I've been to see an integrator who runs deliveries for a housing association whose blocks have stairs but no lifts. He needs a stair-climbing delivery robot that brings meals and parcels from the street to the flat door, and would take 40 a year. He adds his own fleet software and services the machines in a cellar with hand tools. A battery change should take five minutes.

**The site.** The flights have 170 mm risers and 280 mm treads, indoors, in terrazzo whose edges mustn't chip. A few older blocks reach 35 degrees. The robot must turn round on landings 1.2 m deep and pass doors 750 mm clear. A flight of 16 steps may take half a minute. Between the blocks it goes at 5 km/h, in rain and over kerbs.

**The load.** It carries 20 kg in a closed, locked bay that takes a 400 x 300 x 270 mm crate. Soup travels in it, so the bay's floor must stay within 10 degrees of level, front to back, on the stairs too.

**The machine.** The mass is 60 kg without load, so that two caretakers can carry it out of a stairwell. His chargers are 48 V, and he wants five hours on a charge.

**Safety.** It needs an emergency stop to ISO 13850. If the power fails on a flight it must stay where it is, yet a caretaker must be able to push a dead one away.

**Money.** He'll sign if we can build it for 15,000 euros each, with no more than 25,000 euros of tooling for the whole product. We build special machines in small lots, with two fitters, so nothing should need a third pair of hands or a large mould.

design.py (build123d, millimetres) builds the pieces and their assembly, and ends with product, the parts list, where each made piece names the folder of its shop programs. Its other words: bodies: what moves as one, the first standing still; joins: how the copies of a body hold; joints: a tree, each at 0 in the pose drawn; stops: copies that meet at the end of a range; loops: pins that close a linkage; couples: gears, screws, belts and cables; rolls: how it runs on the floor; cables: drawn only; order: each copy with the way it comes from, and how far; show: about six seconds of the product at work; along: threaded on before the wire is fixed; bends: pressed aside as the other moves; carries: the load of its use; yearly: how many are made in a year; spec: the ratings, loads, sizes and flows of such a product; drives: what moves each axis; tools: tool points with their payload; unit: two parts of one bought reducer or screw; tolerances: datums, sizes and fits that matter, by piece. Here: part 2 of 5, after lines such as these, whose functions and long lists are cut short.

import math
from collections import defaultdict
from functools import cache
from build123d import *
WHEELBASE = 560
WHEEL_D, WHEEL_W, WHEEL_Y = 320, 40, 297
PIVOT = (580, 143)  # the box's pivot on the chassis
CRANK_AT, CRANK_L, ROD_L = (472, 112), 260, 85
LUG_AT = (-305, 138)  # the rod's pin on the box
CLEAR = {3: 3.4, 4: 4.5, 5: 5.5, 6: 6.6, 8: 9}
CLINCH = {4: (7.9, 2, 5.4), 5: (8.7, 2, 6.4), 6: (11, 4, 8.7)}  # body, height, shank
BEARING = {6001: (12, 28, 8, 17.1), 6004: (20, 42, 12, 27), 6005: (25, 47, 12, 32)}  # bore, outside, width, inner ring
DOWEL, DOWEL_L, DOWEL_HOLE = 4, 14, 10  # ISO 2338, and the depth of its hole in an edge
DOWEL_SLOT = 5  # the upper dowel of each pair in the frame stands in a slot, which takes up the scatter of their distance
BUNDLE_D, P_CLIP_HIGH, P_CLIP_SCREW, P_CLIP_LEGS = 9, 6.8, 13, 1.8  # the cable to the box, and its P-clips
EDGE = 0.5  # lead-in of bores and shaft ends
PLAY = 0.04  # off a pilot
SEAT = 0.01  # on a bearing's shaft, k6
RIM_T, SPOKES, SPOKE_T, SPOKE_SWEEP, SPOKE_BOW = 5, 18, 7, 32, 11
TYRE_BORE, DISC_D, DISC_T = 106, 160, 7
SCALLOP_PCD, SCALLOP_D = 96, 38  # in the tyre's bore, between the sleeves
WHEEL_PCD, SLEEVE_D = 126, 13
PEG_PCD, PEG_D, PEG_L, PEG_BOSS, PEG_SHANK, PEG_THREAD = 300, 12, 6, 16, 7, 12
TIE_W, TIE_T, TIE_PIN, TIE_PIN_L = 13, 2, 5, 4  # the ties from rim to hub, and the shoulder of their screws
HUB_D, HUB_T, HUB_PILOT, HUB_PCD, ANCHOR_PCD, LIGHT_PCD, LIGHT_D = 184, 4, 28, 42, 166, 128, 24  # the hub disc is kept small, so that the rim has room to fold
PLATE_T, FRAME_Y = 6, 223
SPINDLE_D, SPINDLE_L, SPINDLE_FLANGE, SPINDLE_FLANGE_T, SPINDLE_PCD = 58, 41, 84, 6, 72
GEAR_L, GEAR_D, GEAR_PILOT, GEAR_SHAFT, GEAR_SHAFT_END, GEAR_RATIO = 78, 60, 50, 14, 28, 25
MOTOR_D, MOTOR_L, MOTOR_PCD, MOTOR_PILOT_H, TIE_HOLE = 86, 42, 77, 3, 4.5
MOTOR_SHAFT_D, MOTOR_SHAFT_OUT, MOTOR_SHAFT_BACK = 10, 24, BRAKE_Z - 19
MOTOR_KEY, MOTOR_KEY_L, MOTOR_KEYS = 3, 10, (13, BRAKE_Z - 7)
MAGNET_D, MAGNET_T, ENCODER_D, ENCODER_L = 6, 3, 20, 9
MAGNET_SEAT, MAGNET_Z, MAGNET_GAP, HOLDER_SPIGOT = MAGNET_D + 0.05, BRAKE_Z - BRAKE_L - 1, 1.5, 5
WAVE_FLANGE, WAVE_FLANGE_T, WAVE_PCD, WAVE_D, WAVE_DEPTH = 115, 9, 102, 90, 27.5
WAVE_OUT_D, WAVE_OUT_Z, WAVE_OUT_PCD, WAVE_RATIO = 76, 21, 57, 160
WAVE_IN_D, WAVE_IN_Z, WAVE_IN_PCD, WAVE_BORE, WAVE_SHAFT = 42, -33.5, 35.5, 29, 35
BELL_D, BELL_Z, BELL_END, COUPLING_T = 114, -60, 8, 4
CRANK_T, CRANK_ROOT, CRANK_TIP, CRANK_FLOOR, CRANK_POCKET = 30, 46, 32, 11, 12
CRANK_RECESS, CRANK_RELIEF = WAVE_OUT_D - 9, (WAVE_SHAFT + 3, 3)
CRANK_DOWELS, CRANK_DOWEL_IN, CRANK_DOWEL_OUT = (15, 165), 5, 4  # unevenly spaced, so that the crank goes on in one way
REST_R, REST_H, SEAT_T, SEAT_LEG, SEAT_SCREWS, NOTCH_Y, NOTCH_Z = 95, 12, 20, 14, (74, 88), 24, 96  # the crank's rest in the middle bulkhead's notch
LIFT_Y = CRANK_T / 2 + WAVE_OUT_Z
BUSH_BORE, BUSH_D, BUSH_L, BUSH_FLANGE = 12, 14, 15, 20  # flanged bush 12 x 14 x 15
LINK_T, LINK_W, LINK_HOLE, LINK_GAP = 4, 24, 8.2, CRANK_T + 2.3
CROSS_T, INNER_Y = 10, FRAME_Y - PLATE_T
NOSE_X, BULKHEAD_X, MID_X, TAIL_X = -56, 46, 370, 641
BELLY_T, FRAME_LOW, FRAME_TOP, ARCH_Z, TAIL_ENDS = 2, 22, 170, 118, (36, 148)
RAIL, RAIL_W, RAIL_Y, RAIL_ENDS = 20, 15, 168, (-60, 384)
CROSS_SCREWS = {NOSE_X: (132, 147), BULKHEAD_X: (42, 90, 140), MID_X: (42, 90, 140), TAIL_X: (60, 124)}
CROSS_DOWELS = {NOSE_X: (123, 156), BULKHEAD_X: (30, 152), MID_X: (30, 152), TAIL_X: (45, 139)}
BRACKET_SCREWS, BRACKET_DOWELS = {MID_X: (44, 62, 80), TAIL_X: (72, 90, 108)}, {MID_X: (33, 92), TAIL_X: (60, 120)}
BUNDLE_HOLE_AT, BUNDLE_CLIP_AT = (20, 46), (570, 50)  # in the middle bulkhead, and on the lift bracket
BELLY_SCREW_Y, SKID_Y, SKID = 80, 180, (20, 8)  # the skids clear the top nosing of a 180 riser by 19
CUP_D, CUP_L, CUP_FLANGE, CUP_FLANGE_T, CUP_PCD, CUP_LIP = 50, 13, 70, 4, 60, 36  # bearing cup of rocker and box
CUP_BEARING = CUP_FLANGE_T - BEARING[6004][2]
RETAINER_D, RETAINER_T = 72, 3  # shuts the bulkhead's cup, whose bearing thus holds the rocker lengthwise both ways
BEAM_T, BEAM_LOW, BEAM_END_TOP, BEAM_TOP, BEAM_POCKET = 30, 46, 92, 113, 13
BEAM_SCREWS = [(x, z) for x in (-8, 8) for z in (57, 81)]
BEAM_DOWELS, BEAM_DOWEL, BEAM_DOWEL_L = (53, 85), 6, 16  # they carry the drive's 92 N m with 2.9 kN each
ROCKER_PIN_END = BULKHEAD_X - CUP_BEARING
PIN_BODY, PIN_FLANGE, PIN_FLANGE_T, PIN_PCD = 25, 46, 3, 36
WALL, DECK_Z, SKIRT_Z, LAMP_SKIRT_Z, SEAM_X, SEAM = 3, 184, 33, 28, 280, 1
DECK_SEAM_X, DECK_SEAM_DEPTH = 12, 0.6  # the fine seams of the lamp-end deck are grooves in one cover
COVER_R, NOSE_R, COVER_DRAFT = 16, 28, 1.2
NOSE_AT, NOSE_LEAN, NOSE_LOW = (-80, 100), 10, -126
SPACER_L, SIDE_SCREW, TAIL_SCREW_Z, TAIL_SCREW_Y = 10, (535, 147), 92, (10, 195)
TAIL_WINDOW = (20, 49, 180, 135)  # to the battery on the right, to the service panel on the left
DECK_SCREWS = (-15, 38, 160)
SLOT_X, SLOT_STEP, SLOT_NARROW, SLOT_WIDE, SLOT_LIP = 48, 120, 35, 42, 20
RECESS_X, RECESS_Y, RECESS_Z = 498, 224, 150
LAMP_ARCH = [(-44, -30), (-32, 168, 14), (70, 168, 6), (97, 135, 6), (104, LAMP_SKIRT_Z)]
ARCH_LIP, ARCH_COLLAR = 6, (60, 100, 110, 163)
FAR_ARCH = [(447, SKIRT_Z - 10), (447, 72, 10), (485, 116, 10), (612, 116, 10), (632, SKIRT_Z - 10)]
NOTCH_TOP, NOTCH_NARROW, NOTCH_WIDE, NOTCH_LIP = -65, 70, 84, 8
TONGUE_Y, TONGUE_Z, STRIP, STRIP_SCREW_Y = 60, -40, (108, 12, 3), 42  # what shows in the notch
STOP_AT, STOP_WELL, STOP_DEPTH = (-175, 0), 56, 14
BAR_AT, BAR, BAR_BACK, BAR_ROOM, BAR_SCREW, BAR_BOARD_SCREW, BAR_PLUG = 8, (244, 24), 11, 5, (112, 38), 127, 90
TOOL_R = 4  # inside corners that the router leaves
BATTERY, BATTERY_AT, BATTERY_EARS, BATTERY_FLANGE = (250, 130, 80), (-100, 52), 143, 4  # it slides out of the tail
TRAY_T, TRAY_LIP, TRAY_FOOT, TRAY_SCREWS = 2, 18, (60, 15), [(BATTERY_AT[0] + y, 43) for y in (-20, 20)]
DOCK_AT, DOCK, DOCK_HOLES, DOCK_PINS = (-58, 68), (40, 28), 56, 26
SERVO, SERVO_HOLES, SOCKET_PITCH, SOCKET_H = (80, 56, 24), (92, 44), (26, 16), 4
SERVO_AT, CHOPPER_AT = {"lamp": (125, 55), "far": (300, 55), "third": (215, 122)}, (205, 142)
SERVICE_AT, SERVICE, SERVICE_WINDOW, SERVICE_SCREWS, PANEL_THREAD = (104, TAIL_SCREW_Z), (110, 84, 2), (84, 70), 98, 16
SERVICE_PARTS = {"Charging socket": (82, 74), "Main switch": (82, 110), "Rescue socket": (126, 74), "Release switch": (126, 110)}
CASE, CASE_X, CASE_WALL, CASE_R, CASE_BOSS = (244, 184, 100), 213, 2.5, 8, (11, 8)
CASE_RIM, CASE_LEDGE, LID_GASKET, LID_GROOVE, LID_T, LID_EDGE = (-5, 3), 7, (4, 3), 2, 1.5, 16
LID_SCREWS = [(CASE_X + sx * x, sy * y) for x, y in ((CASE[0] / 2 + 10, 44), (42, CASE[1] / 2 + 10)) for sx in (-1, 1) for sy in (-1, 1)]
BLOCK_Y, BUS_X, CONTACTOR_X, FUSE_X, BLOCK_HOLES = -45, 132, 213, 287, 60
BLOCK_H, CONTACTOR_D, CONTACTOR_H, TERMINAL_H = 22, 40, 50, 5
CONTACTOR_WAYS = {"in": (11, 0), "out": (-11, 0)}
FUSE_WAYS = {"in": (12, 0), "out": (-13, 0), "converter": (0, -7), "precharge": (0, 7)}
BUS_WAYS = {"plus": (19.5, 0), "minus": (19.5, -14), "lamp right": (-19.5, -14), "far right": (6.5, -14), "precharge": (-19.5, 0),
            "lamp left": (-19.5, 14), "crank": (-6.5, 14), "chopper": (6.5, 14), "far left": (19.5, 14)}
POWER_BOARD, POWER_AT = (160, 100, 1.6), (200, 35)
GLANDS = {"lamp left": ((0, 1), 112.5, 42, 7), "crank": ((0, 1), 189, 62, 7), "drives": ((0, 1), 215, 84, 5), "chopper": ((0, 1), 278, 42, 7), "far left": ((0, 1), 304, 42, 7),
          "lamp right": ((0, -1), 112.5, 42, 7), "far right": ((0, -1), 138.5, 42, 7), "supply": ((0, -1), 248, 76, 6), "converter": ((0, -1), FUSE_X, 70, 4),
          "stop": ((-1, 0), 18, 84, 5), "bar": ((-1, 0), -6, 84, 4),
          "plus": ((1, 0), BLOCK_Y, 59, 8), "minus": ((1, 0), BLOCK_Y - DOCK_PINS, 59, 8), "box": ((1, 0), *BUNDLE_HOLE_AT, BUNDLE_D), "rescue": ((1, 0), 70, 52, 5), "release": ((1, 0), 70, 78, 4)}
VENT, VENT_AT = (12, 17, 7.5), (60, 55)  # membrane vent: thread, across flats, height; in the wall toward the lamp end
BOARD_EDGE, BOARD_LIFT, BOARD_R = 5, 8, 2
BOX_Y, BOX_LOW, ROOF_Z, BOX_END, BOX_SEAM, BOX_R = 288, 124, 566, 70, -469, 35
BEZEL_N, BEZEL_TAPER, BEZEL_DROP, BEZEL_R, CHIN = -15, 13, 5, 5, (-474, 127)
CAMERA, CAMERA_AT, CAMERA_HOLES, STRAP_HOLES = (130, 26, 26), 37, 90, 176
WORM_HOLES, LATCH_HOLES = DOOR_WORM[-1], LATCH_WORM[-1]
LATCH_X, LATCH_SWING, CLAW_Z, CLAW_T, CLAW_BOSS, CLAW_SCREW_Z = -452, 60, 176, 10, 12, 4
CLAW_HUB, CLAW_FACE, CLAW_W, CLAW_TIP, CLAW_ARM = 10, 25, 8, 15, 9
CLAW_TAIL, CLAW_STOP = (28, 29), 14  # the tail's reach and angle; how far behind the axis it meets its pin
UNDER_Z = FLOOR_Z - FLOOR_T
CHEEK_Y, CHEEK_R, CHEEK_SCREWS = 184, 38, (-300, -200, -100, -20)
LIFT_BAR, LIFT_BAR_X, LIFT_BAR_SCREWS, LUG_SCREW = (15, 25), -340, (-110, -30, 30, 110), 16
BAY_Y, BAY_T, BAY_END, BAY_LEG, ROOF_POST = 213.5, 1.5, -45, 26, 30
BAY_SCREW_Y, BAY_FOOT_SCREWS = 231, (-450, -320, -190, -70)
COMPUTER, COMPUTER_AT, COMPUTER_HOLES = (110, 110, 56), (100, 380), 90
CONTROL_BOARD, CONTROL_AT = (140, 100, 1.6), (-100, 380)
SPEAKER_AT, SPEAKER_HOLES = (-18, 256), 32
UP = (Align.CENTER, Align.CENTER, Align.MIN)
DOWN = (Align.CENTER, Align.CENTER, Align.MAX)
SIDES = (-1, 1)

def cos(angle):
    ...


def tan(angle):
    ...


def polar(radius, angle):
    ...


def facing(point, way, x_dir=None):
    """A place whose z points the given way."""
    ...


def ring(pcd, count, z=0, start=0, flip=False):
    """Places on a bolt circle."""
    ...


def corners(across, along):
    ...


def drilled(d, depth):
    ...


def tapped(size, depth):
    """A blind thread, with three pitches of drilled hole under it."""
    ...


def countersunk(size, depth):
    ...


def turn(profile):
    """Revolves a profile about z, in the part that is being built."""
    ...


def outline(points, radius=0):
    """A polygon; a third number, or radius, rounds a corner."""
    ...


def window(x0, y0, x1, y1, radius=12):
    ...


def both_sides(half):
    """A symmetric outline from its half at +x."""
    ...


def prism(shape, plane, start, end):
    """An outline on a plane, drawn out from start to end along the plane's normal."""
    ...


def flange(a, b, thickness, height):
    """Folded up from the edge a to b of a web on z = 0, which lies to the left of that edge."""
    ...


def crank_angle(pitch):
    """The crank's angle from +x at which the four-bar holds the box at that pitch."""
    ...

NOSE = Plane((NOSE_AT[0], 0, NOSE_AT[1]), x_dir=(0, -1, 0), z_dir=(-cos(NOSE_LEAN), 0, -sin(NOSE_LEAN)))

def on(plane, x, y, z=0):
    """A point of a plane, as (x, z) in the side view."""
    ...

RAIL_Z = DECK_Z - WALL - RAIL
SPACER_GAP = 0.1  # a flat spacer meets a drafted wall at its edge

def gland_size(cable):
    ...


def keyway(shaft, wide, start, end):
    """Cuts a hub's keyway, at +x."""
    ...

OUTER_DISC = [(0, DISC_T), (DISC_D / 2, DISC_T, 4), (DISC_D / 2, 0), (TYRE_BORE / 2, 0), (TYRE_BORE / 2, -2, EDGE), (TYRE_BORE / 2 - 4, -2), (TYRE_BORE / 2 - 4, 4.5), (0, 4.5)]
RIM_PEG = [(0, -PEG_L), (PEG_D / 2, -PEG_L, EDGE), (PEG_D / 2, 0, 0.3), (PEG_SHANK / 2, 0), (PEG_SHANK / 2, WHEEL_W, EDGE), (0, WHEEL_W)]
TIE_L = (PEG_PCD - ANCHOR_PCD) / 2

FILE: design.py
@cache
def make_tyre():
    hub, rim = DISC_D / 2, WHEEL_D / 2 - RIM_T
    with BuildSketch() as gaps:  # between the spokes, which curl like a fan's blades
        Circle(rim)
        Circle(hub, mode=Mode.SUBTRACT)
        spoke = Edge.make_three_point_arc(polar(hub - 4, -SPOKE_SWEEP), polar((hub + rim) / 2, SPOKE_BOW - SPOKE_SWEEP), polar(rim + 2, 1))
        with PolarLocations(0, SPOKES):
            SlotArc(spoke, SPOKE_T, mode=Mode.SUBTRACT)
        with PolarLocations(PEG_PCD / 2, 6):
            Circle(PEG_BOSS / 2, mode=Mode.SUBTRACT)
        offset(amount=-2)
        offset(amount=2)
    # Drawn round, as it is without load. A lower wheel's 380 N flatten it by 25. The thin rim folds round a step's edge
    # and hooks onto the tread. The hub disc ends the fold at 68, and at 52 under a peg.
    with BuildPart() as tyre:
        Cylinder(WHEEL_D / 2, WHEEL_W)
        fillet(tyre.edges().filter_by(GeomType.CIRCLE), 2)
        Hole(TYRE_BORE / 2)
        extrude(gaps.sketch, WHEEL_W, both=True, mode=Mode.SUBTRACT)
        with Locations(ring(WHEEL_PCD, 6, start=30)):
            Hole(SLEEVE_D / 2)
        with Locations(ring(SCALLOP_PCD, 6)):
            Hole(SCALLOP_D / 2)
        with Locations(ring(PEG_PCD, 6)):
            Hole(PEG_SHANK / 2)
    return tyre.part


@cache
def make_hub_disc():
    with BuildPart() as disc:
        with BuildSketch():
            Circle(HUB_D / 2)
            Circle(HUB_PILOT / 2, mode=Mode.SUBTRACT)
            for pcd, start, d in ((HUB_PCD, 0, CLEAR[6]), (WHEEL_PCD, 30, CLINCH[6][2]), (ANCHOR_PCD, 0, 4), (LIGHT_PCD, 0, LIGHT_D)):
                with PolarLocations(pcd / 2, 6, start):
                    Circle(d / 2, mode=Mode.SUBTRACT)
        extrude(amount=HUB_T)
    return disc.part


@cache
def make_outer_disc():
    with BuildPart() as disc:
        turn(OUTER_DISC)
        with Locations(ring(WHEEL_PCD, 6, DISC_T, 30)):
            countersunk(6, DISC_T)
    return disc.part


@cache
def make_rim_peg():
    with BuildPart() as peg:  # its shank goes right through the tyre, so that the screw bears on metal
        turn(RIM_PEG)
        with Locations((0, 0, WHEEL_W)):
            tapped(4, PEG_THREAD)
        with Locations(Pos(0, 0, -PEG_L) * Rot(180, 0, 0)):
            tapped(4, PEG_L)
    return peg.part


@cache
def make_wheel_tie():
    with BuildPart() as tie:  # webbing: it pulls when the rim winds up on a step, and goes slack where the rim folds in
        with BuildSketch():
            with Locations((TIE_L / 2, 0)):
                SlotOverall(TIE_L + TIE_W + 2, TIE_W)
            round_holes(TIE_PIN, [(0, 0), (TIE_L, 0)])
        extrude(amount=TIE_T)
    return tie.part


# ---------------------------------------------------------------- levelling drive and links

BELL = [(WAVE_D / 2 + 0.02, -CROSS_T, EDGE), (BELL_D / 2, -CROSS_T, EDGE), (BELL_D / 2, -CROSS_T - 16, 1), (WAVE_D / 2 + 3, -CROSS_T - 16), (WAVE_D / 2 + 3, BELL_Z, 1), (GEAR_PILOT / 2, BELL_Z, EDGE),
        (GEAR_PILOT / 2, BELL_Z + BELL_END), (WAVE_D / 2 + 0.02, BELL_Z + BELL_END)]
COUPLING = [(MOTOR_SHAFT_D / 2, WAVE_IN_Z + 2, EDGE), (WAVE_BORE / 2 - PLAY / 2, WAVE_IN_Z + 2, EDGE), (WAVE_BORE / 2 - PLAY / 2, WAVE_IN_Z), (WAVE_IN_D / 2 + 1, WAVE_IN_Z), (WAVE_IN_D / 2 + 1, WAVE_IN_Z - COUPLING_T, EDGE),
            (11, WAVE_IN_Z - COUPLING_T), (11, BELL_Z + 5, EDGE), (MOTOR_SHAFT_D / 2, BELL_Z + 5, EDGE)]
LINK_SLEEVE = [(LINK_HOLE / 2, -LINK_GAP / 2), (BUSH_BORE / 2 - 0.025, -LINK_GAP / 2, 0.3), (BUSH_BORE / 2 - 0.025, LINK_GAP / 2, 0.3), (LINK_HOLE / 2, LINK_GAP / 2)]


def crank_dowels(z):
    return [Pos(polar(WAVE_OUT_PCD / 2, angle)) * Pos(0, 0, z) for angle in CRANK_DOWELS]


def bracket_ends(heights):
    """Places on the lift bracket's two ends."""
    return [facing((x, z, CROSS_T / 2), (s, 0, 0)) for x, s, plate in ((MID_X + CROSS_T, -1, MID_X), (TAIL_X, 1, TAIL_X)) for z in heights[plate]]


@cache
def make_reducer_housing():
    with BuildPart() as housing:
        turn([(WAVE_SHAFT / 2 + 0.45, -WAVE_DEPTH), (WAVE_D / 2 - 0.01, -WAVE_DEPTH, 0.8), (WAVE_D / 2 - 0.01, 0), (WAVE_FLANGE / 2, 0), (WAVE_FLANGE / 2, WAVE_FLANGE_T), (WAVE_D / 2, WAVE_FLANGE_T),
              (WAVE_D / 2, WAVE_OUT_Z - 1, 0.8), (WAVE_OUT_D / 2 + 0.45, WAVE_OUT_Z - 1), (WAVE_OUT_D / 2 + 0.45, 2), (WAVE_SHAFT / 2 + 0.45, 2), (WAVE_SHAFT / 2 + 0.45, -8), (31, -8), (31, -20), (WAVE_SHAFT / 2 + 0.45, -20)])
        with Locations(ring(WAVE_PCD, 12, WAVE_FLANGE_T)):
            drilled(CLEAR[4], WAVE_FLANGE_T)
    return housing.part


@cache
def make_reducer_output():
    with BuildPart() as output:  # on its own crossed roller bearing
        turn([(WAVE_SHAFT / 2 + 0.45, 2.3), (WAVE_OUT_D / 2, 2.3, EDGE), (WAVE_OUT_D / 2, WAVE_OUT_Z, EDGE), (WAVE_SHAFT / 2 + 0.45, WAVE_OUT_Z)])
        with Locations(ring(WAVE_OUT_PCD, 12, WAVE_OUT_Z)):
            drilled(4, 6)
        with Locations(crank_dowels(WAVE_OUT_Z)):
            drilled(DOWEL, CRANK_DOWEL_IN)
    return output.part


@cache
def make_reducer_input():
    with BuildPart() as shaft:
        turn([(WAVE_BORE / 2, WAVE_IN_Z), (WAVE_IN_D / 2, WAVE_IN_Z), (WAVE_IN_D / 2, -WAVE_DEPTH - 0.4), (WAVE_SHAFT / 2, -WAVE_DEPTH - 0.4), (WAVE_SHAFT / 2, -19.9), (30.8, -19.9), (30.8, -8.1), (WAVE_SHAFT / 2, -8.1),
              (WAVE_SHAFT / 2, WAVE_OUT_Z + 1, EDGE), (WAVE_BORE / 2, WAVE_OUT_Z + 1)])
        with Locations(ring(WAVE_IN_PCD, 6, WAVE_IN_Z, flip=True)):
            drilled(3, 4.5)
    return shaft.part


@cache
def make_bell():
    with BuildPart() as bell:
        turn(BELL)
        with Locations(ring(WAVE_PCD, 12, -CROSS_T)):
            drilled(4, 16)
        with Locations(ring(MOTOR_PCD, 4, BELL_Z, 45, flip=True)):
            drilled(3, BELL_END)
    return bell.part


@cache
def make_coupling():
    with BuildPart() as coupling:
        turn(COUPLING)
        keyway(MOTOR_SHAFT_D, MOTOR_KEY, BELL_Z, WAVE_IN_Z + 2)
        with Locations(ring(WAVE_IN_PCD, 6, WAVE_IN_Z)):
            drilled(CLEAR[3], COUPLING_T)
    return coupling.part


@cache
def make_lift_bracket():
    start, (x, z) = MID_X + CROSS_T, CRANK_AT
    with BuildPart() as bracket:  # spans from the middle bulkhead to the tail plate
        with BuildSketch() as shape:
            add(outline([(start, FRAME_LOW + 4), (430, FRAME_LOW + 4, 10), (500, 52, 10), (TAIL_X, 52), (TAIL_X, 128), (x, 128), (x - 45, 128), (start + 20, 100, 10), (start, 100)]))
            with Locations(CRANK_AT):
                Circle(WAVE_PCD / 2 + 9)
                Circle(WAVE_D / 2, mode=Mode.SUBTRACT)
                with PolarLocations(WAVE_PCD / 2, 12):
                    Circle(CLEAR[4] / 2, mode=Mode.SUBTRACT)
            add(window(548, 72, 620, 110), mode=Mode.SUBTRACT)
            round_holes(5, [(BUNDLE_CLIP_AT[0], BUNDLE_CLIP_AT[1] + P_CLIP_SCREW)])
        extrude(amount=CROSS_T)
        with Locations(bracket_ends(BRACKET_SCREWS)):
            tapped(5, 12)
        with Locations(bracket_ends(BRACKET_DOWELS)):
            drilled(DOWEL, DOWEL_HOLE)
    return bracket.part


def crank_outline():
    root, tip = CRANK_ROOT / 2, CRANK_TIP / 2
    with BuildSketch() as shape:
        Circle(WAVE_OUT_D / 2)
        add(outline([(0, -root), (CRANK_L, -tip), (CRANK_L, tip), (0, root)]))
        with Locations((CRANK_L, 0)):
            Circle(tip)
        fillet(shape.vertices().filter_by_position(Axis.X, 20, 40), 15)
    return shape.sketch


def crank_pocket():
    root, tip = CRANK_ROOT / 2 - 5.5, CRANK_TIP / 2 - 4
    return outline([(50, -root), (CRANK_L - 22, -tip), (CRANK_L - 22, tip), (50, root)], 6)


@cache
def make_crank():
    with BuildPart() as crank:  # z = 0 lies on the reducer's output
        extrude(crank_outline(), CRANK_T, dir=(0, 0, 1))
        for z in (0, CRANK_T - CRANK_POCKET):
            add(prism(crank_pocket(), Plane.XY, z, z + CRANK_POCKET), mode=Mode.SUBTRACT)
        with Locations((0, 0, CRANK_T)):
            drilled(CRANK_RECESS, CRANK_T - CRANK_FLOOR)
        with Locations(Rot(180, 0, 0)):
            drilled(*CRANK_RELIEF)  # clears the reducer's hollow shaft, and keeps fingers out of it
        with Locations(ring(WAVE_OUT_PCD, 12, CRANK_FLOOR)):
            drilled(CLEAR[4], CRANK_FLOOR)
        with Locations(crank_dowels(CRANK_FLOOR)):
            drilled(DOWEL, CRANK_FLOOR)
        with Locations((CRANK_L, 0, CRANK_T)):
            drilled(BUSH_D, CRANK_T)
    return crank.part


# With the box level, the crank's lower edge lies on a stiff pad, and the drive lets go: box, load and kerbs bear on the frame
CRANK_TAPER = math.degrees(math.atan2(CRANK_ROOT - CRANK_TIP, 2 * CRANK_L))
REST_WAY = polar(1, crank_angle(0) - CRANK_TAPER - 90)
REST_FOOT = Vector(*CRANK_AT) + polar(REST_R, crank_angle(0)) + polar(CRANK_ROOT / 2 - REST_R * tan(CRANK_TAPER), crank_angle(0) + 90) - REST_WAY * REST_H


@cache
def make_rest_seat():
    front, back, low = MID_X - SEAT_LEG, MID_X + CROSS_T + 4, SEAT_SCREWS[0] - 7
    slope = [(x, REST_FOOT.Y - (x - REST_FOOT.X) * REST_WAY.X / REST_WAY.Y, 1) for x in (back, front)]
    with BuildPart() as seat:  # hooks over the floor of the bulkhead's notch
        extrude(outline([(front, low, 3), (MID_X, low), (MID_X, NOTCH_Z), (back, NOTCH_Z), *slope]), SEAT_T, dir=(0, 0, 1))
        with Locations(facing(REST_FOOT + (0, 0, SEAT_T / 2), REST_WAY)):
            tapped(8, 12)
        with Locations([facing((MID_X, z, SEAT_T / 2), (1, 0, 0)) for z in SEAT_SCREWS]):
            drilled(5, SEAT_LEG)
    return seat.part


@cache
def make_lift_link():
    with BuildPart() as link:
        with BuildSketch():
            with Locations((ROD_L / 2, 0)):
                SlotCenterToCenter(ROD_L, LINK_W)
            with Locations((0, 0), (ROD_L, 0)):
                Circle(LINK_HOLE / 2, mode=Mode.SUBTRACT)
        extrude(amount=LINK_T)
    return link.part


@cache
def make_link_sleeve():
    with BuildPart() as sleeve:  # clamped between the links; the bushes run on it
        turn(LINK_SLEEVE)
    return sleeve.part


@cache
def make_lift_lug():
    top, foot = UNDER_Z - LUG_AT[1], LUG_SCREW + 8
    with BuildPart() as lug:
        with BuildSketch():
            add(outline([(-foot, top), (-foot, 6, 8), (-10, -14, 10), (10, -14, 10), (foot, 6, 8), (foot, top)]))
            Circle(BUSH_D / 2, mode=Mode.SUBTRACT)
        extrude(amount=CRANK_T)
        with Locations([facing((s * LUG_SCREW, top, CRANK_T / 2), (0, 1, 0)) for s in SIDES]):
            tapped(6, 15)
    return lug.part


# ---------------------------------------------------------------- frame and rocker

BORE_6004, PIN_R = BEARING[6004][1] / 2 - SEAT, BEARING[6004][0] / 2
BEARING_CUP = [(CUP_LIP / 2, -CUP_L, EDGE), (CUP_D / 2 - PLAY / 2, -CUP_L, EDGE), (CUP_D / 2 - PLAY / 2, 0), (CUP_FLANGE / 2, 0), (CUP_FLANGE / 2, CUP_FLANGE_T, EDGE), (BORE_6004, CUP_FLANGE_T, EDGE),
               (BORE_6004, CUP_BEARING), (CUP_LIP / 2, CUP_BEARING)]
ROCKER_PIN = [(0, 0.5 - ROCKER_PIN_END), (PIN_R - 0.005, 0.5 - ROCKER_PIN_END, 1), (PIN_R - 0.005, ROCKER_PIN_END - 0.5, 1), (0, ROCKER_PIN_END - 0.5)]
ROCKER_SLEEVE_L = BULKHEAD_X - CUP_FLANGE_T - BEAM_T / 2
ROCKER_SLEEVE = [(PIN_R + 0.1, 0, EDGE), (13, 0, 0.3), (13, ROCKER_SLEEVE_L, 0.3), (PIN_R + 0.1, ROCKER_SLEEVE_L, EDGE)]
PIN_WASHER = [(CLEAR[8] / 2, 0), (13.5, 0, 0.3), (13.5, 3, 0.5), (CLEAR[8] / 2, 3)]
PIN_SHOULDER = CHEEK_Y + CROSS_T + CUP_FLANGE_T - FRAME_Y
PIN_END = PIN_SHOULDER - BEARING[6004][2] - 0.5
PIVOT_PIN = [(0, PIN_END), (PIN_R - 0.005, PIN_END, 1), (PIN_R - 0.005, PIN_SHOULDER), (PIN_BODY / 2 - PLAY / 2, PIN_SHOULDER, EDGE), (PIN_BODY / 2 - PLAY / 2, 0), (PIN_FLANGE / 2, 0), (PIN_FLANGE / 2, PIN_FLANGE_T, EDGE), (0, PIN_FLANGE_T)]
ENCODER_HOLDER = [(ENCODER_D / 2 + 0.025, CUP_BEARING - 1.5), (CUP_LIP / 2 - 0.025, CUP_BEARING - 1.5, EDGE), (CUP_LIP / 2 - 0.025, -CUP_L), (CUP_LIP / 2 + 4, -CUP_L), (CUP_LIP / 2 + 4, -CUP_L - 3, EDGE), (ENCODER_D / 2 + 0.025, -CUP_L - 3, EDGE)]


def pilot_holes(d, pcd, count, hole, start=45):
    """A pilot bore and its bolt circle, in the sketch that is being drawn."""
    Circle(d / 2, mode=Mode.SUBTRACT)
    with PolarLocations(pcd / 2, count, start):
        Circle(hole / 2, mode=Mode.SUBTRACT)


def round_holes(d, points):
    with Locations(*points):
        Circle(d / 2, mode=Mode.SUBTRACT)


def dowel_slots(points):
    """The slots of pairs of dowels; each pair is given lower one first."""
    with BuildSketch() as slots:
        with Locations(points[1::2]):
            SlotOverall(DOWEL_SLOT, DOWEL, rotation=90)
    return slots.sketch


def dowel_seats(points):
    """A round hole and a slot for each pair of dowels, in the sketch that is being drawn."""
    round_holes(DOWEL, points[::2])
    add(dowel_slots(points), mode=Mode.SUBTRACT)


def side_edges(heights):
    """Places on both side edges of a cross plate."""
    return [facing((s * INNER_Y, z, CROSS_T / 2), (s, 0, 0)) for s in SIDES for z in heights]


def edge_holes(x, rails=False, belly=False):
    """Threads and dowel holes in the edges of the cross plate that stands at x."""
    places = side_edges(CROSS_SCREWS[x])
    places += [facing((s * RAIL_Y, RAIL_Z, CROSS_T / 2), (0, 1, 0)) for s in SIDES if rails]
    places += [facing((s * y, FRAME_LOW, CROSS_T / 2), (0, -1, 0)) for s in SIDES for y in (BELLY_SCREW_Y, SKID_Y) if belly]
    with Locations(places):
        tapped(5, 12)
    with Locations(side_edges(CROSS_DOWELS[x])):
        drilled(DOWEL, DOWEL_HOLE)


def on_side_plate(heights):
    return [(x + CROSS_T / 2, z) for x, some in heights.items() for z in some]


def over_bracket(heights):
    return [(LIFT_Y + CROSS_T / 2, z) for z in heights]


def about(centre, size, radius):
    return window(centre[0] - size[0] / 2, centre[1] - size[1] / 2, centre[0] + size[0] / 2, centre[1] + size[1] / 2, radius)


STRIP_AT = (0, TONGUE_Z + STRIP[1] / 2)
STRIP_SCREWS = [(s * STRIP_SCREW_Y, STRIP_AT[1]) for s in SIDES]
DOCK_SCREWS = [(DOCK_AT[0] + s * DOCK_HOLES / 2, DOCK_AT[1] + 4) for s in SIDES]
BATTERY_MIDDLE = (BATTERY_AT[0], BATTERY_AT[1] + BATTERY[2] / 2)
BATTERY_SCREWS = [(BATTERY_MIDDLE[0] + s * BATTERY_EARS / 2, BATTERY_MIDDLE[1]) for s in SIDES]
SERVICE_HOLES = [(SERVICE_AT[0] + s * SERVICE_SCREWS / 2, SERVICE_AT[1]) for s in SIDES]


@cache
def make_side_plate():
    tail, nose, boss = TAIL_X + CROSS_T + 4, NOSE_X - 6, SPINDLE_FLANGE / 2 + 3
    with BuildPart() as plate:  # arches over the rocker
        with BuildSketch():
            add(outline([(nose, ARCH_Z, 3), (nose, FRAME_TOP, 5), (tail, FRAME_TOP, 12), (tail, SKIRT_Z, 10), (WHEELBASE + boss, SKIRT_Z, 25), (WHEELBASE + boss, -boss, 40), (WHEELBASE - boss, -boss, 40),
                         (WHEELBASE - boss, FRAME_LOW, 15), (BULKHEAD_X - 1, FRAME_LOW, 3), (BULKHEAD_X - 1, ARCH_Z, 15)]))
            for box in ((-34, 132, 32, 157), (70, 92, 156, 152), (274, 92, 356, 152), (182, 38, 244, 88), (392, 44, 505, 152)):
                add(window(*box), mode=Mode.SUBTRACT)
            with Locations((WHEELBASE, 0)):
                pilot_holes(SPINDLE_D, SPINDLE_PCD, 4, CLEAR[5])
            with Locations(PIVOT):
                pilot_holes(PIN_BODY, PIN_PCD, 3, 4, start=30)
            round_holes(CLEAR[5], on_side_plate(CROSS_SCREWS))
            dowel_seats(on_side_plate(CROSS_DOWELS))
            round_holes(4, [SIDE_SCREW] + [(x + dx, z + dz) for x, z in SERVO_AT.values() for dx, dz in corners(*SERVO_HOLES)])
        extrude(amount=PLATE_T)
    return plate.part


@cache
def make_nose_plate():
    with BuildPart() as plate:  # its tongue shows in the cover's notch
        with BuildSketch():
            add(outline(both_sides([(TONGUE_Y, TONGUE_Z, 6), (TONGUE_Y, 58, 12), (INNER_Y, 58, 6), (INNER_Y, RAIL_Z)])))
            pilot_holes(CUP_D, CUP_PCD, 4, 4)
            for s in SIDES:
                add(window(s * 10, 73, s * 128, 146), mode=Mode.SUBTRACT)
                add(window(s * 142, 73, s * 198, 140, 8), mode=Mode.SUBTRACT)
            round_holes(4, STRIP_SCREWS)
        extrude(amount=CROSS_T)
        edge_holes(NOSE_X, rails=True)
    return plate.part


@cache
def make_nose_strip():
    with BuildPart() as strip:  # guards the tongue's lower edge
        with BuildSketch():
            add(about(STRIP_AT, STRIP, 2))
            round_holes(CLEAR[4], STRIP_SCREWS)
        extrude(amount=STRIP[2])
    return strip.part


@cache
def make_rocker_bulkhead():
    lobe = CUP_FLANGE / 2 + 3
    with BuildPart() as plate:
        with BuildSketch():
            add(outline(both_sides([(lobe, -lobe, 30), (lobe, FRAME_LOW, 10), (INNER_Y, FRAME_LOW), (INNER_Y, RAIL_Z), (70, RAIL_Z), (62, RAIL_Z - 4, 5)])))
            pilot_holes(CUP_D, CUP_PCD, 4, 4)
            for s in SIDES:
                add(outline([(s * 46, 42), (s * 196, 42), (s * 196, 142), (s * 102, 142)], 8), mode=Mode.SUBTRACT)
            add(outline([(0, 36), (76, 140), (-76, 140)], 10), mode=Mode.SUBTRACT)
        extrude(amount=CROSS_T)
        edge_holes(BULKHEAD_X, rails=True, belly=True)
    return plate.part


@cache
def make_mid_bulkhead():
    with BuildPart() as plate:  # notched for the crank
        with BuildSketch():
            add(outline(both_sides([(INNER_Y, FRAME_LOW), (INNER_Y, RAIL_Z), (NOTCH_Y, RAIL_Z, 3), (NOTCH_Y, NOTCH_Z, 8)])))
            add(window(58, 42, 196, 142, 8), mode=Mode.SUBTRACT)
            add(outline([(-134, 42), (-196, 42), (-196, 142), (-42, 142), (-42, 98), (-98, 98), (-98, 56), (-134, 56)], 6), mode=Mode.SUBTRACT)
            add(about(DOCK_AT, (DOCK[0] - 2, DOCK[1] - 1), 3), mode=Mode.SUBTRACT)
            round_holes(2 * BUNDLE_D, [BUNDLE_HOLE_AT])
            round_holes(CLEAR[5], over_bracket(BRACKET_SCREWS[MID_X]) + [(0, z) for z in SEAT_SCREWS])
            dowel_seats(over_bracket(BRACKET_DOWELS[MID_X]))
            round_holes(4, TRAY_SCREWS + DOCK_SCREWS)
        extrude(amount=CROSS_T)
        edge_holes(MID_X, rails=True, belly=True)
    return plate.part


@cache
def make_service_panel():
    with BuildPart() as panel:  # holds switches and sockets over the tail plate's window
        with BuildSketch():
            add(about(SERVICE_AT, SERVICE, 4))
            round_holes(CLEAR[4], SERVICE_HOLES)
            round_holes(PANEL_THREAD + 0.2, SERVICE_PARTS.values())
        extrude(amount=SERVICE[2])
    return panel.part


@cache
def make_tail_plate():
    with BuildPart() as plate:
        with BuildSketch():
            add(window(-INNER_Y, TAIL_ENDS[0], INNER_Y, TAIL_ENDS[1], 2))
            add(about(BATTERY_MIDDLE, (BATTERY[1] + 2, BATTERY[2] + 2), 6), mode=Mode.SUBTRACT)
            add(about(SERVICE_AT, SERVICE_WINDOW, 8), mode=Mode.SUBTRACT)
            for box in ((-20, 48, 28, 82), (-20, 102, 28, 136), (164, 48, 186, 136), (-199, 48, -180, 82), (-199, 102, -180, 136)):
                add(window(*box, 6), mode=Mode.SUBTRACT)
            round_holes(CLEAR[5], over_bracket(BRACKET_SCREWS[TAIL_X]))
            dowel_seats(over_bracket(BRACKET_DOWELS[TAIL_X]))
            round_holes(4, [(s * y, TAIL_SCREW_Z) for s in SIDES for y in TAIL_SCREW_Y] + SERVICE_HOLES + TRAY_SCREWS)
            round_holes(5, BATTERY_SCREWS)
        extrude(amount=CROSS_T)
        edge_holes(TAIL_X)
    return plate.part


@cache
def make_battery_tray():
    front, back, side, foot = MID_X + CROSS_T + 2 * TRAY_T, TAIL_X - 2 * TRAY_T, BATTERY[1] / 2 + 1 - TRAY_T, TRAY_FOOT[0] / 2
    start = TAIL_X + CROSS_T - BATTERY[0] + 4
    half = [(front, foot), (front + 6, foot), (start - 6, side - 4), (start, side - 4), (start, side), (back - 8, side), (back - 8, foot), (back, foot)]
    with BuildPart() as tray:  # its lips guide the pack onto the dock
        with BuildSketch():
            add(outline(half + [(x, -y) for x, y in reversed(half)]))
            add(window(start + 20, 20 - side, back - 30, side - 20), mode=Mode.SUBTRACT)
        extrude(amount=TRAY_T)
        for a, b in (((start, -side), (back - 8, -side)), ((back - 8, side), (start, side))):
            add(flange(a, b, TRAY_T, TRAY_LIP))
        for a, b in (((back, -foot), (back, foot)), ((front, foot), (front, -foot))):
            add(mirror(flange(a, b, TRAY_T, TRAY_FOOT[1]), Plane.XY.offset(TRAY_T / 2), mode=Mode.PRIVATE))
        with Locations([facing((TAIL_X, y - BATTERY_AT[0], z - BATTERY_AT[1] + TRAY_T), (1, 0, 0)) for y, z in TRAY_SCREWS]):
            drilled(CLEAR[4], TAIL_X - MID_X)
    return tray.part


@cache
def make_deck_rail():
    with BuildPart() as rail:
        with Locations((RAIL_ENDS[0], 0)):
            Box(RAIL_ENDS[1] - RAIL_ENDS[0], RAIL_W, RAIL, align=(Align.MIN, Align.CENTER, Align.MIN))
        with Locations([(x + CROSS_T / 2, 0, RAIL) for x in (NOSE_X, BULKHEAD_X, MID_X)]):
            countersunk(5, RAIL)
        with Locations([(x, 0, RAIL) for x in DECK_SCREWS]):
            tapped(4, 11)
        with Locations(Rot(180, 0, 0)):
            tapped(8, 12)  # for the rocker's buffer
    return rail.part


BELLY_ENDS = (BULKHEAD_X + CROSS_T / 2, MID_X + CROSS_T / 2)
CHOPPER_SCREWS = [(CHOPPER_AT[0] + x, CHOPPER_AT[1] + y) for x, y in corners(*SERVO_HOLES)]


def case_plan(grown):
    """The power box from above, grown by so much all round."""
    return about((CASE_X, 0), (CASE[0] + 2 * grown, CASE[1] + 2 * grown), CASE_R + grown)


@cache
def make_belly_plate():
    front, back, lobe = BULKHEAD_X, MID_X + CROSS_T, CUP_FLANGE / 2 + 14
    half = [(back, FRAME_Y), (front, FRAME_Y), (front, lobe), (front + CUP_L + 1, lobe)]
    with BuildPart() as plate:  # closes the frame from side plate to side plate, round the power box's hatch
        with BuildSketch():
            add(outline(half + [(x, -y) for x, y in reversed(half)], 4))
            add(case_plan(CASE_RIM[1] + 0.4), mode=Mode.SUBTRACT)
            round_holes(CLEAR[5], [(x, s * y) for x in BELLY_ENDS for s in SIDES for y in (BELLY_SCREW_Y, SKID_Y)])
            round_holes(CLEAR[4], LID_SCREWS)
            round_holes(CLINCH[4][2], CHOPPER_SCREWS)
        extrude(amount=BELLY_T)
    return plate.part

SKID_ENDS = (BELLY_ENDS[0] - 10, BELLY_ENDS[1] + 10)


@cache
def make_skid():
    with BuildPart() as skid:  # z points down
        with BuildSketch(Plane.XZ):
            add(outline([(SKID_ENDS[0], 0), (SKID_ENDS[1], 0), (SKID_ENDS[1], SKID[1]), (SKID_ENDS[0], SKID[1])]))
        extrude(amount=SKID[0] / 2, both=True)
        with Locations([(x, 0, SKID[1]) for x in BELLY_ENDS]):
            countersunk(5, SKID[1])
    return skid.part


def beam_outline():
    return outline(both_sides([(22, -22, 20), (26, BEAM_LOW, 10), (INNER_Y, BEAM_LOW), (INNER_Y, BEAM_END_TOP), (204, BEAM_END_TOP, 10), (190, BEAM_TOP, 4)]))


def beam_pockets():
    return [window(s * x0, BEAM_LOW + 7, s * x1, BEAM_TOP - 8, 10) for s in SIDES for x0, x1 in ((4, 94), (102, 186))]


def beam_ends(spots):
    return [facing((s * INNER_Y, z, BEAM_T / 2 + x), (s, 0, 0)) for s in SIDES for x, z in spots]


BEAM_PINS = [(0, z) for z in BEAM_DOWELS]


@cache
def make_rocker_beam():
    with BuildPart() as beam:  # bridges the two drives; its hub hangs between them
        extrude(beam_outline(), BEAM_T, dir=(0, 0, 1))
        Hole(PIN_R)
        for pocket in beam_pockets():
            for z in (0, BEAM_T - BEAM_POCKET):
                add(prism(pocket, Plane.XY, z, z + BEAM_POCKET), mode=Mode.SUBTRACT)
        with Locations(beam_ends(BEAM_SCREWS)):
            tapped(6, 16)
        with Locations(beam_ends(BEAM_PINS)):
            drilled(BEAM_DOWEL, BEAM_DOWEL_L - PLATE_T + 3)
    return beam.part


@cache
def make_rocker_end():
    half = SPINDLE_FLANGE / 2
    with BuildPart() as plate:
        with BuildSketch():
            add(outline([(-half, -half, 30), (half, -half, 30), (half, 62, 20), (20, BEAM_END_TOP, 6), (-20, BEAM_END_TOP, 6), (-half, 62, 20)]))
            pilot_holes(SPINDLE_D, SPINDLE_PCD, 4, CLEAR[5])
            round_holes(CLEAR[6], BEAM_SCREWS)
            round_holes(BEAM_DOWEL, BEAM_PINS)
        extrude(amount=PLATE_T)
    return plate.part


@cache
def make_bearing_cup():
    with BuildPart() as cup:
        turn(BEARING_CUP)
        with Locations(ring(CUP_PCD, 4, CUP_FLANGE_T, 45)):
            drilled(CLEAR[4], CUP_FLANGE_T)
    return cup.part


@cache
def make_bearing_retainer():
    with BuildPart() as retainer:  # lies on the cup's flange and on the bearing's outer ring
        with BuildSketch():
            Circle(RETAINER_D / 2)
            pilot_holes(CUP_LIP, CUP_PCD, 4, CLEAR[4])
        extrude(amount=RETAINER_T)
    return retainer.part


@cache
def make_rocker_pin():
    with BuildPart() as pin:
        turn(ROCKER_PIN)
        with Locations([facing((0, 0, s * (ROCKER_PIN_END - 0.5)), (0, 0, s)) for s in SIDES]):
            tapped(8, 15)
    return pin.part


@cache
def make_rocker_sleeve():
    with BuildPart() as sleeve:
        turn(ROCKER_SLEEVE)
    return sleeve.part


@cache
def make_pin_washer():
    with BuildPart() as washer:
        turn(PIN_WASHER)
    return washer.part


@cache
def make_pivot_pin():
    with BuildPart() as pin:  # z = 0 lies on the side plate's outer face
        turn(PIVOT_PIN)
        with Locations(ring(PIN_PCD, 3, PIN_FLANGE_T, 30)):
            drilled(CLEAR[4], PIN_FLANGE_T)
        with Locations(Pos(0, 0, PIN_END) * Rot(180, 0, 0)):
            drilled(MAGNET_SEAT, MAGNET_T)
    return pin.part


@cache
def make_encoder_holder():
    with BuildPart() as holder:
        turn(ENCODER_HOLDER)
    return holder.part


# ---------------------------------------------------------------- chassis covers

COVER_Y = FRAME_Y + SPACER_L + SPACER_GAP + WALL
COVER_END = TAIL_X + CROSS_T + SPACER_L + SPACER_GAP + WALL
STOP_CUP = [(11.15, -STOP_DEPTH), (STOP_WELL / 2, -STOP_DEPTH), (STOP_WELL / 2, -WALL), (STOP_WELL / 2 + 5, -WALL), (STOP_WELL / 2 + 5, -STOP_DEPTH - 2, 2), (11.15, -STOP_DEPTH - 2)]  # 22.3 mm panel hole


@cache
def chassis_body(inset):
    """The skin of the whole chassis, inset by so much, and run on far below the skirt."""
    top, low = DECK_Z - inset, -200
    nose = [(NOSE_AT[0] + inset / cos(NOSE_LEAN) - (z - NOSE_AT[1]) * tan(NOSE_LEAN), z) for z in (low, top)]
    tail = [(COVER_END - inset - (z - TAIL_SCREW_Z) * tan(COVER_DRAFT), z) for z in (top, low)]
    side = [(COVER_Y - inset - (z - SIDE_SCREW[1]) * tan(COVER_DRAFT), z) for z in (low - 10, top + 10)]
    with BuildPart() as body:
        add(prism(outline([nose[0], (*nose[1], NOSE_R - inset), (*tail[0], COVER_R + 2 - inset), tail[1]]), Plane.XZ, -300, 300))
        add(prism(outline(both_sides(side)), Plane.YZ, -300, 900), mode=Mode.INTERSECT)
        fillet([e for e in body.edges() if abs(e.center().Y) > 200 and e.center().Z > low + 1], COVER_R - inset)
    return body.part


def slot_outline(end):
    half = [(SLOT_X, SLOT_NARROW, TOOL_R), (SLOT_STEP, SLOT_NARROW), (SLOT_STEP, SLOT_WIDE, TOOL_R), (end, SLOT_WIDE)]
    return outline(half + [(p[0], -p[1], *p[2:]) for p in reversed(half)])


def notch_outline(grown=0):
    return outline(both_sides([(NOTCH_WIDE + grown, NOSE_LOW - 20), (NOTCH_NARROW + grown, NOTCH_TOP + grown, 14 + grown)]))


def lamp_cover_side():
    """What is left of the side: nose skirt, wheel arch, skirt and seam."""
    chin = [on(NOSE, 0, NOSE_LOW - (z + WALL / 2) * tan(COVER_DRAFT), z) for z in (40, -14)]
    return outline([*chin, *LAMP_ARCH[1:], (SEAM_X - SEAM / 2, LAMP_SKIRT_Z), (SEAM_X - SEAM / 2, DECK_Z + 20), (-140, DECK_Z + 20)])


DECK_SEAMS = [((DECK_SEAM_X, -COVER_Y), (DECK_SEAM_X, COVER_Y)), ((DECK_SEAM_X, 0), (SLOT_X + SEAM, 0))]


@cache
def make_lamp_cover():
    with BuildPart() as cover:
        add(chassis_body(0))
        add(chassis_body(WALL), mode=Mode.SUBTRACT)
        add(prism(lamp_cover_side(), Plane.XZ, -300, 300), mode=Mode.INTERSECT)
        add(prism(slot_outline(SEAM_X + 20), Plane.XY, DECK_Z - 10, DECK_Z + 1), mode=Mode.SUBTRACT)
        add(prism(notch_outline(), NOSE, -10, 1), mode=Mode.SUBTRACT)
        with BuildSketch(Plane.XY.offset(DECK_Z)):
            for ends in DECK_SEAMS:
                SlotArc(Edge.make_line(*ends), SEAM)
        extrude(amount=-DECK_SEAM_DEPTH, mode=Mode.SUBTRACT)
        with BuildSketch(NOSE):
            with Locations((0, BAR_AT)):
                SlotOverall(*BAR)
            with Locations(STOP_AT):
                Circle(STOP_WELL / 2)
        extrude(amount=-10, mode=Mode.SUBTRACT)
        with Locations([Location(NOSE) * Pos(s * BAR_SCREW[0], BAR_SCREW[1]) for s in SIDES]):
            drilled(CLEAR[3], WALL)
        with Locations([(x, s * RAIL_Y, DECK_Z) for x in DECK_SCREWS for s in SIDES]):
            drilled(CLEAR[4], WALL)
    return cover.part


@cache
def make_slot_collar():
    with BuildPart() as collar:  # glued under the deck, it gives the slot its deep wall
        with BuildSketch():
            add(window(SLOT_X - 16, -SLOT_WIDE - 16, SEAM_X - SEAM / 2, SLOT_WIDE + 16, 2))
            add(slot_outline(SEAM_X + 20), mode=Mode.SUBTRACT)
        extrude(amount=SLOT_LIP)
    return collar.part


@cache
def make_notch_collar():
    with BuildPart() as collar:
        with BuildSketch():
            add(notch_outline(14))
            add(notch_outline(), mode=Mode.SUBTRACT)
            add(window(-150, NOSE_LOW, 150, 0, 0), mode=Mode.INTERSECT)
        extrude(amount=NOTCH_LIP)
    return collar.part


@cache
def make_arch_collar():
    with BuildPart() as collar:  # gives the wheel arch its deep edge
        with BuildSketch():
            add(lamp_cover_side())
            add(window(*ARCH_COLLAR, 0), mode=Mode.INTERSECT)
        extrude(amount=ARCH_LIP)
    return collar.part


@cache
def make_stop_cup():
    with BuildPart() as cup:
        turn(STOP_CUP)
    return cup.part


def bar_flange():
    return window(-BAR_BOARD_SCREW - 8, BAR_AT - 20, BAR_BOARD_SCREW + 8, BAR_SCREW[1] + 8, 5)


def bar_face():
    with BuildSketch() as face:
        with Locations((0, BAR_AT)):
            SlotOverall(BAR[0] - 0.6, BAR[1] - 0.6)
    return face.sketch


def bar_room():
    """Room for the lamps"""
    return window(3 - BAR[0] / 2, BAR_AT + 3 - BAR[1] / 2, BAR[0] / 2 - 3, BAR_AT + BAR[1] / 2 - 3, TOOL_R)


@cache
def make_bar_lens():
    with BuildPart() as lens:  # on the nose's plane
        add(prism(bar_flange(), Plane.XY, -BAR_BACK, -WALL))
        add(prism(bar_face(), Plane.XY, -WALL, 0))
        add(prism(bar_room(), Plane.XY, -BAR_BACK, BAR_ROOM - BAR_BACK), mode=Mode.SUBTRACT)
        with Locations([(s * x, y, -WALL) for s in SIDES for x, y in (BAR_SCREW, (BAR_BOARD_SCREW, BAR_AT))]):
            drilled(3, BAR_BACK - WALL)
    return lens.part


def far_cover_plan():
    """What is routed out of the deck: the slot, and the recess for the keel."""
    return outline([(SEAM_X - 20, -20), (SEAM_X - 20, SLOT_WIDE), (RECESS_X, SLOT_WIDE), (RECESS_X, RECESS_Y, TOOL_R + 2), (COVER_END + 20, RECESS_Y), (COVER_END + 20, -20)])


@cache
def make_left_far_cover():
    with BuildPart() as cover:  # the halves meet at the tail
        add(chassis_body(0))
        add(chassis_body(WALL), mode=Mode.SUBTRACT)
        add(prism(window(SEAM_X + SEAM / 2, SEAM / 2, COVER_END + 20, 300, 0), Plane.XY, SKIRT_Z, DECK_Z + 1), mode=Mode.INTERSECT)
        add(prism(far_cover_plan(), Plane.XY, RECESS_Z, DECK_Z + 1), mode=Mode.SUBTRACT)
        add(prism(outline(FAR_ARCH), Plane.XZ, -300, -200), mode=Mode.SUBTRACT)
        add(prism(window(*TAIL_WINDOW, 6), Plane.YZ, TAIL_X, COVER_END + 20), mode=Mode.SUBTRACT)
        with Locations([facing((SIDE_SCREW[0], COVER_Y + 1, SIDE_SCREW[1]), (0, 1, 0))] + [facing((COVER_END + 1, y, TAIL_SCREW_Z), (1, 0, 0)) for y in TAIL_SCREW_Y]):
            drilled(5, WALL + 2)
    return cover.part


@cache
def make_right_far_cover():
    return mirror(make_left_far_cover(), Plane.XZ)


# ---------------------------------------------------------------- chassis electrics


@cache
def make_stop_body():
    with BuildPart() as body:  # z = 0 is the panel's front
        turn([(0, -13), (11, -13), (11, 0), (14.75, 0), (14.75, 11, 1), (9.2, 11), (9.2, 5), (0, 5)])
    return body.part


@cache
def make_stop_head():
    with BuildPart() as head:
        with Locations((0, 0, 20)):
            Cylinder(20, 19, align=UP)
        fillet(head.edges().group_by(Axis.Z)[-1], 6)
        with Locations(ring(41, 24, 20)):
            Cylinder(1.1, 11, align=UP, mode=Mode.SUBTRACT)  # grip for the twist release
        with Locations((0, 0, 10)):
            Cylinder(9.05, 10, align=UP)
    return head.part


@cache
def make_stop_contacts():
    with BuildPart() as contacts:
        with Locations((0, 0, -13)):
            Box(29.5, 29.5, 6, align=DOWN)
        with Locations((-5, 0, -19), (5, 0, -19)):
            Box(9.7, 38, 28, align=DOWN)
    return contacts.part


@cache
def make_panel_switch():
    r = PANEL_THREAD / 2
    with BuildPart() as switch:  # z = 0 is the panel's front
        turn([(0, -26), (r - 1, -26), (r - 1, -15), (r, -15), (r, 0), (9, 0), (9, 2, 0.8), (6, 2), (6, 2.3), (0, 2.3)])
        with Locations([(x, 0, -26) for x in (-4, 0, 4)]):
            Box(0.5, 2.8, 7, align=DOWN)
    return switch.part


@cache
def make_panel_socket():
    r = PANEL_THREAD / 2
    with BuildPart() as socket:  # takes an M12 plug; z = 0 is the panel's front
        turn([(0, -15), (r, -15), (r, 0), (10, 0), (10, 4, 0.4), (6, 4), (6, -5), (4.2, -5), (4.2, 3.5), (0, 3.5)])
        with Locations(ring(5.5, 4, -15, 45)):
            Cylinder(0.7, 4, align=DOWN)
        with Locations(ring(5.5, 4, 3.5, 45)):
            drilled(1.1, 8)
    return socket.part


def bare_board(size, holes):
    with BuildPart() as board:
        with BuildSketch():
            RectangleRounded(size[0], size[1], BOARD_R)
            round_holes(3.2, holes)
        extrude(amount=size[2])
    return board.part


POWER_HOLES = corners(POWER_BOARD[0] - 2 * BOARD_EDGE, POWER_BOARD[1] - 2 * BOARD_EDGE)
BAR_BOARD, BAR_BOARD_HOLES = (2 * BAR_BOARD_SCREW + 10, BAR[1], 1.6), [(s * BAR_BOARD_SCREW, 0) for s in SIDES]


@cache
def make_light_bar_board():
    return bare_board(BAR_BOARD, BAR_BOARD_HOLES)


@cache
def make_power_board():
    return bare_board(POWER_BOARD, POWER_HOLES)


DOCK_L = TAIL_X - MID_X - BATTERY[0]
DOCK_GUIDES = [(s * DOCK_PINS / 2, 0) for s in SIDES]


@cache
def make_battery():
    with BuildPart() as pack:  # z = 0 lies on the tail plate, and points out of it
        with BuildSketch():
            RectangleRounded(*BATTERY[1:], 8)
        extrude(amount=-BATTERY[0])
        chamfer(pack.edges().group_by(Axis.Z)[0], 3)
        with BuildSketch():
            RectangleRounded(BATTERY_EARS + 12, BATTERY[2], 8)
            round_holes(CLEAR[5], [(s * BATTERY_EARS / 2, 0) for s in SIDES])
        extrude(amount=BATTERY_FLANGE)
        with BuildSketch(Plane.XY.offset(BATTERY_FLANGE)):  # a grip for the fingers
            with Locations((0, 15), (0, -15)):
                SlotOverall(90, 20)
        extrude(amount=-20, mode=Mode.SUBTRACT)
        with Locations([facing((DOCK_AT[0] - BATTERY_MIDDLE[0] + x, DOCK_AT[1] - BATTERY_MIDDLE[1] + y, -BATTERY[0]), (0, 0, -1)) for x, y in DOCK_GUIDES]):
            drilled(8.4, 13)
    return pack.part


@cache
def make_battery_dock():
    with BuildPart() as dock:  # stands on the middle bulkhead; its two pins lead the pack on and hold its end
        with BuildSketch():
            with Locations((0, 4)):
                RectangleRounded(DOCK_HOLES + 10, DOCK[1] + 8, 3)
            round_holes(CLEAR[4], [(y - DOCK_AT[0], z - DOCK_AT[1]) for y, z in DOCK_SCREWS])
        extrude(amount=3)
        Box(*DOCK, DOCK_L, align=UP)
        with Locations(DOCK_GUIDES):
            Cylinder(4, DOCK_L + 12, align=UP)
        chamfer(dock.edges().group_by(Axis.Z)[-1], 2.5)
    return dock.part


CASE_TOP = FRAME_LOW + CASE[2]
HANG_Z = CASE_TOP - CASE_WALL - CASE_BOSS[1]
BLOCK_SCREWS = [(x + s * BLOCK_HOLES / 2, BLOCK_Y) for x in (BUS_X, CONTACTOR_X, FUSE_X) for s in SIDES]
POWER_SCREWS = [(POWER_AT[0] + x, POWER_AT[1] + y) for x, y in POWER_HOLES]
GLAND_SEATS = {name: facing((CASE_X + x * CASE[0] / 2 if x else along, y * CASE[1] / 2 if y else along, z), (x, y, 0), (y, -x, 0)) for name, ((x, y), along, z, _) in GLANDS.items()}
VENT_SEAT = facing((CASE_X - CASE[0] / 2, *VENT_AT), (-1, 0, 0), (0, 1, 0))


def lid_gasket_plan(room=0):
    middle, half = sum(CASE_RIM) / 2, LID_GASKET[0] / 2 + room
    return case_plan(middle + half) - case_plan(middle - half)


@cache
def make_power_box():
    under, (boss, boss_h) = FRAME_LOW - BELLY_T, CASE_BOSS
    with BuildPart() as case:  # bedded on the belly in sealant, with its rim in the hatch
        add(prism(case_plan(0), Plane.XY, FRAME_LOW, CASE_TOP))
        add(prism(case_plan(CASE_LEDGE), Plane.XY, FRAME_LOW, FRAME_LOW + CASE_WALL))
        add(prism(case_plan(CASE_RIM[1]), Plane.XY, under, FRAME_LOW))
        with Locations([(x, y, FRAME_LOW) for x, y in LID_SCREWS]):
            Cylinder(boss / 2, 11, align=UP)
        add(prism(case_plan(-CASE_WALL), Plane.XY, FRAME_LOW + CASE_WALL, CASE_TOP - CASE_WALL), mode=Mode.SUBTRACT)
        add(prism(case_plan(CASE_RIM[0]), Plane.XY, under, FRAME_LOW + CASE_WALL), mode=Mode.SUBTRACT)
        add(prism(lid_gasket_plan(0.5), Plane.XY, under, under + LID_GROOVE), mode=Mode.SUBTRACT)
        with Locations([(x, y, HANG_Z) for x, y in BLOCK_SCREWS]):
            Cylinder(boss / 2, boss_h, align=UP)
        with Locations([(x, y, HANG_Z) for x, y in POWER_SCREWS]):
            Cylinder(4, boss_h, align=UP)
        for size, z, spots in ((4, FRAME_LOW, LID_SCREWS), (4, HANG_Z, BLOCK_SCREWS), (3, HANG_Z, POWER_SCREWS)):
            with Locations([facing((x, y, z), (0, 0, -1)) for x, y in spots]):
                drilled(size + 1, 2 * size + 0.5)  # for heat-set inserts
        for name, seat in GLAND_SEATS.items():
            with Locations(seat):
                drilled(gland_size(GLANDS[name][-1]) + 0.3, CASE_WALL)
        with Locations(VENT_SEAT):
            drilled(VENT[0] + 0.3, CASE_WALL)
    return case.part


@cache
def make_power_lid():
    with BuildPart() as lid:  # nothing hangs on it; with it off, all fuses face the hatch
        with BuildSketch():
            add(case_plan(LID_EDGE))
            round_holes(CLEAR[4], LID_SCREWS)
        extrude(amount=LID_T)
    return lid.part


@cache
def make_lid_gasket():
    with BuildPart() as gasket:  # squeezed by a third
        extrude(lid_gasket_plan(), LID_GASKET[1], dir=(0, 0, 1))
    return gasket.part


@cache
def make_chopper():
    with BuildPart() as chopper:  # its resistor's heat goes through the base plate into the belly
        Box(SERVO_HOLES[0] + 10, SERVO[1], 3, align=UP)
        Box(*SERVO, align=UP)
        with Locations((0, 0, SERVO[2])):
            with GridLocations(10, 0, 7, 1):
                Box(5, SERVO[1], 5, align=DOWN, mode=Mode.SUBTRACT)
        with Locations(corners(*SERVO_HOLES)):
            Hole(CLEAR[4] / 2)
    return chopper.part


@cache
def make_servo_drive():
    with BuildPart() as drive:  # its heat goes through the base plate into the frame
        Box(SERVO_HOLES[0] + 10, SERVO[1], 3, align=UP)
        Box(*SERVO, align=UP)
        with Locations(corners(*SERVO_HOLES)):
            Hole(CLEAR[4] / 2)
        with Locations([(x * SOCKET_PITCH[0], y * SOCKET_PITCH[1], SERVO[2]) for x in (-1, 0, 1) for y in SIDES]):
            Box(18, 12, SOCKET_H, align=UP)  # keyed sockets: supply, motor, brake, encoder, bus in and out
    return drive.part


def terminal_block(body, ways):
    with BuildPart() as block:  # a foot for two screws, and a body that hangs from it with its terminals below
        Box(BLOCK_HOLES + 10, 24, 3, align=DOWN)
        add(body)
        with Locations([(x, y, body.bounding_box().min.Z) for x, y in ways.values()]):
            Cylinder(4.5, TERMINAL_H, align=DOWN)
        with Locations([(s * BLOCK_HOLES / 2, 0) for s in SIDES]):
            Hole(CLEAR[4] / 2)
    return block.part


@cache
def make_contactor():
    return terminal_block(Cylinder(CONTACTOR_D / 2, CONTACTOR_H, align=DOWN), CONTACTOR_WAYS)


@cache
def make_fuse_holder():
    return terminal_block(Box(46, 24, BLOCK_H, align=DOWN), FUSE_WAYS)


@cache
def make_bus_block():
    return terminal_block(Box(50, 40, BLOCK_H, align=DOWN), BUS_WAYS)


# ---------------------------------------------------------------- box structure

SKIN_Y, SKIN_END = BOX_Y - WALL, BOX_END - WALL
PANEL_POST = SKIN_Y - BAY_Y - BAY_T
PANEL_SEAT = BOX_Y + 0.05  # a formed sheet is up to 0.1 thicker than drawn: the heads sit at the middle of that
BAY_FRONT = BEZEL_N - WALL
CONTROL_HOLES = corners(CONTROL_BOARD[0] - 2 * BOARD_EDGE, CONTROL_BOARD[1] - 2 * BOARD_EDGE)
CONTROL_SCREWS = [(CONTROL_AT[0] + y, CONTROL_AT[1] + z) for y, z in CONTROL_HOLES]
COMPUTER_SCREWS = [(COMPUTER_AT[0] + y, COMPUTER_AT[1] + z) for y, z in corners(COMPUTER_HOLES, COMPUTER_HOLES)]
SPEAKER_SCREWS = [(SPEAKER_AT[0] + x, SPEAKER_AT[1] + y) for x, y in corners(SPEAKER_HOLES, SPEAKER_HOLES)]
EYE_X = BOX_END - CAMERA[2]
EYE_SCREWS = [(EYE_X - 18, s * CAMERA_HOLES / 2) for s in SIDES]
FLOOR_SCREWS = [(x, s * (CHEEK_Y + CROSS_T / 2)) for x in CHEEK_SCREWS for s in SIDES] + [(LIFT_BAR_X, y) for y in LIFT_BAR_SCREWS]
LUG_BOLTS = [(LUG_AT[0] + s * LUG_SCREW, 0) for s in SIDES]
BAY_SCREWS = [(x, s * BAY_SCREW_Y) for x in BAY_FOOT_SCREWS for s in SIDES]
LATCH_SCREWS = [(LATCH_X - x, y) for x, y in LATCH_HOLES]
LATCH_STOP = (LATCH_X + CLAW_STOP, 2 * CLAW_ARM + DOWEL / 2)
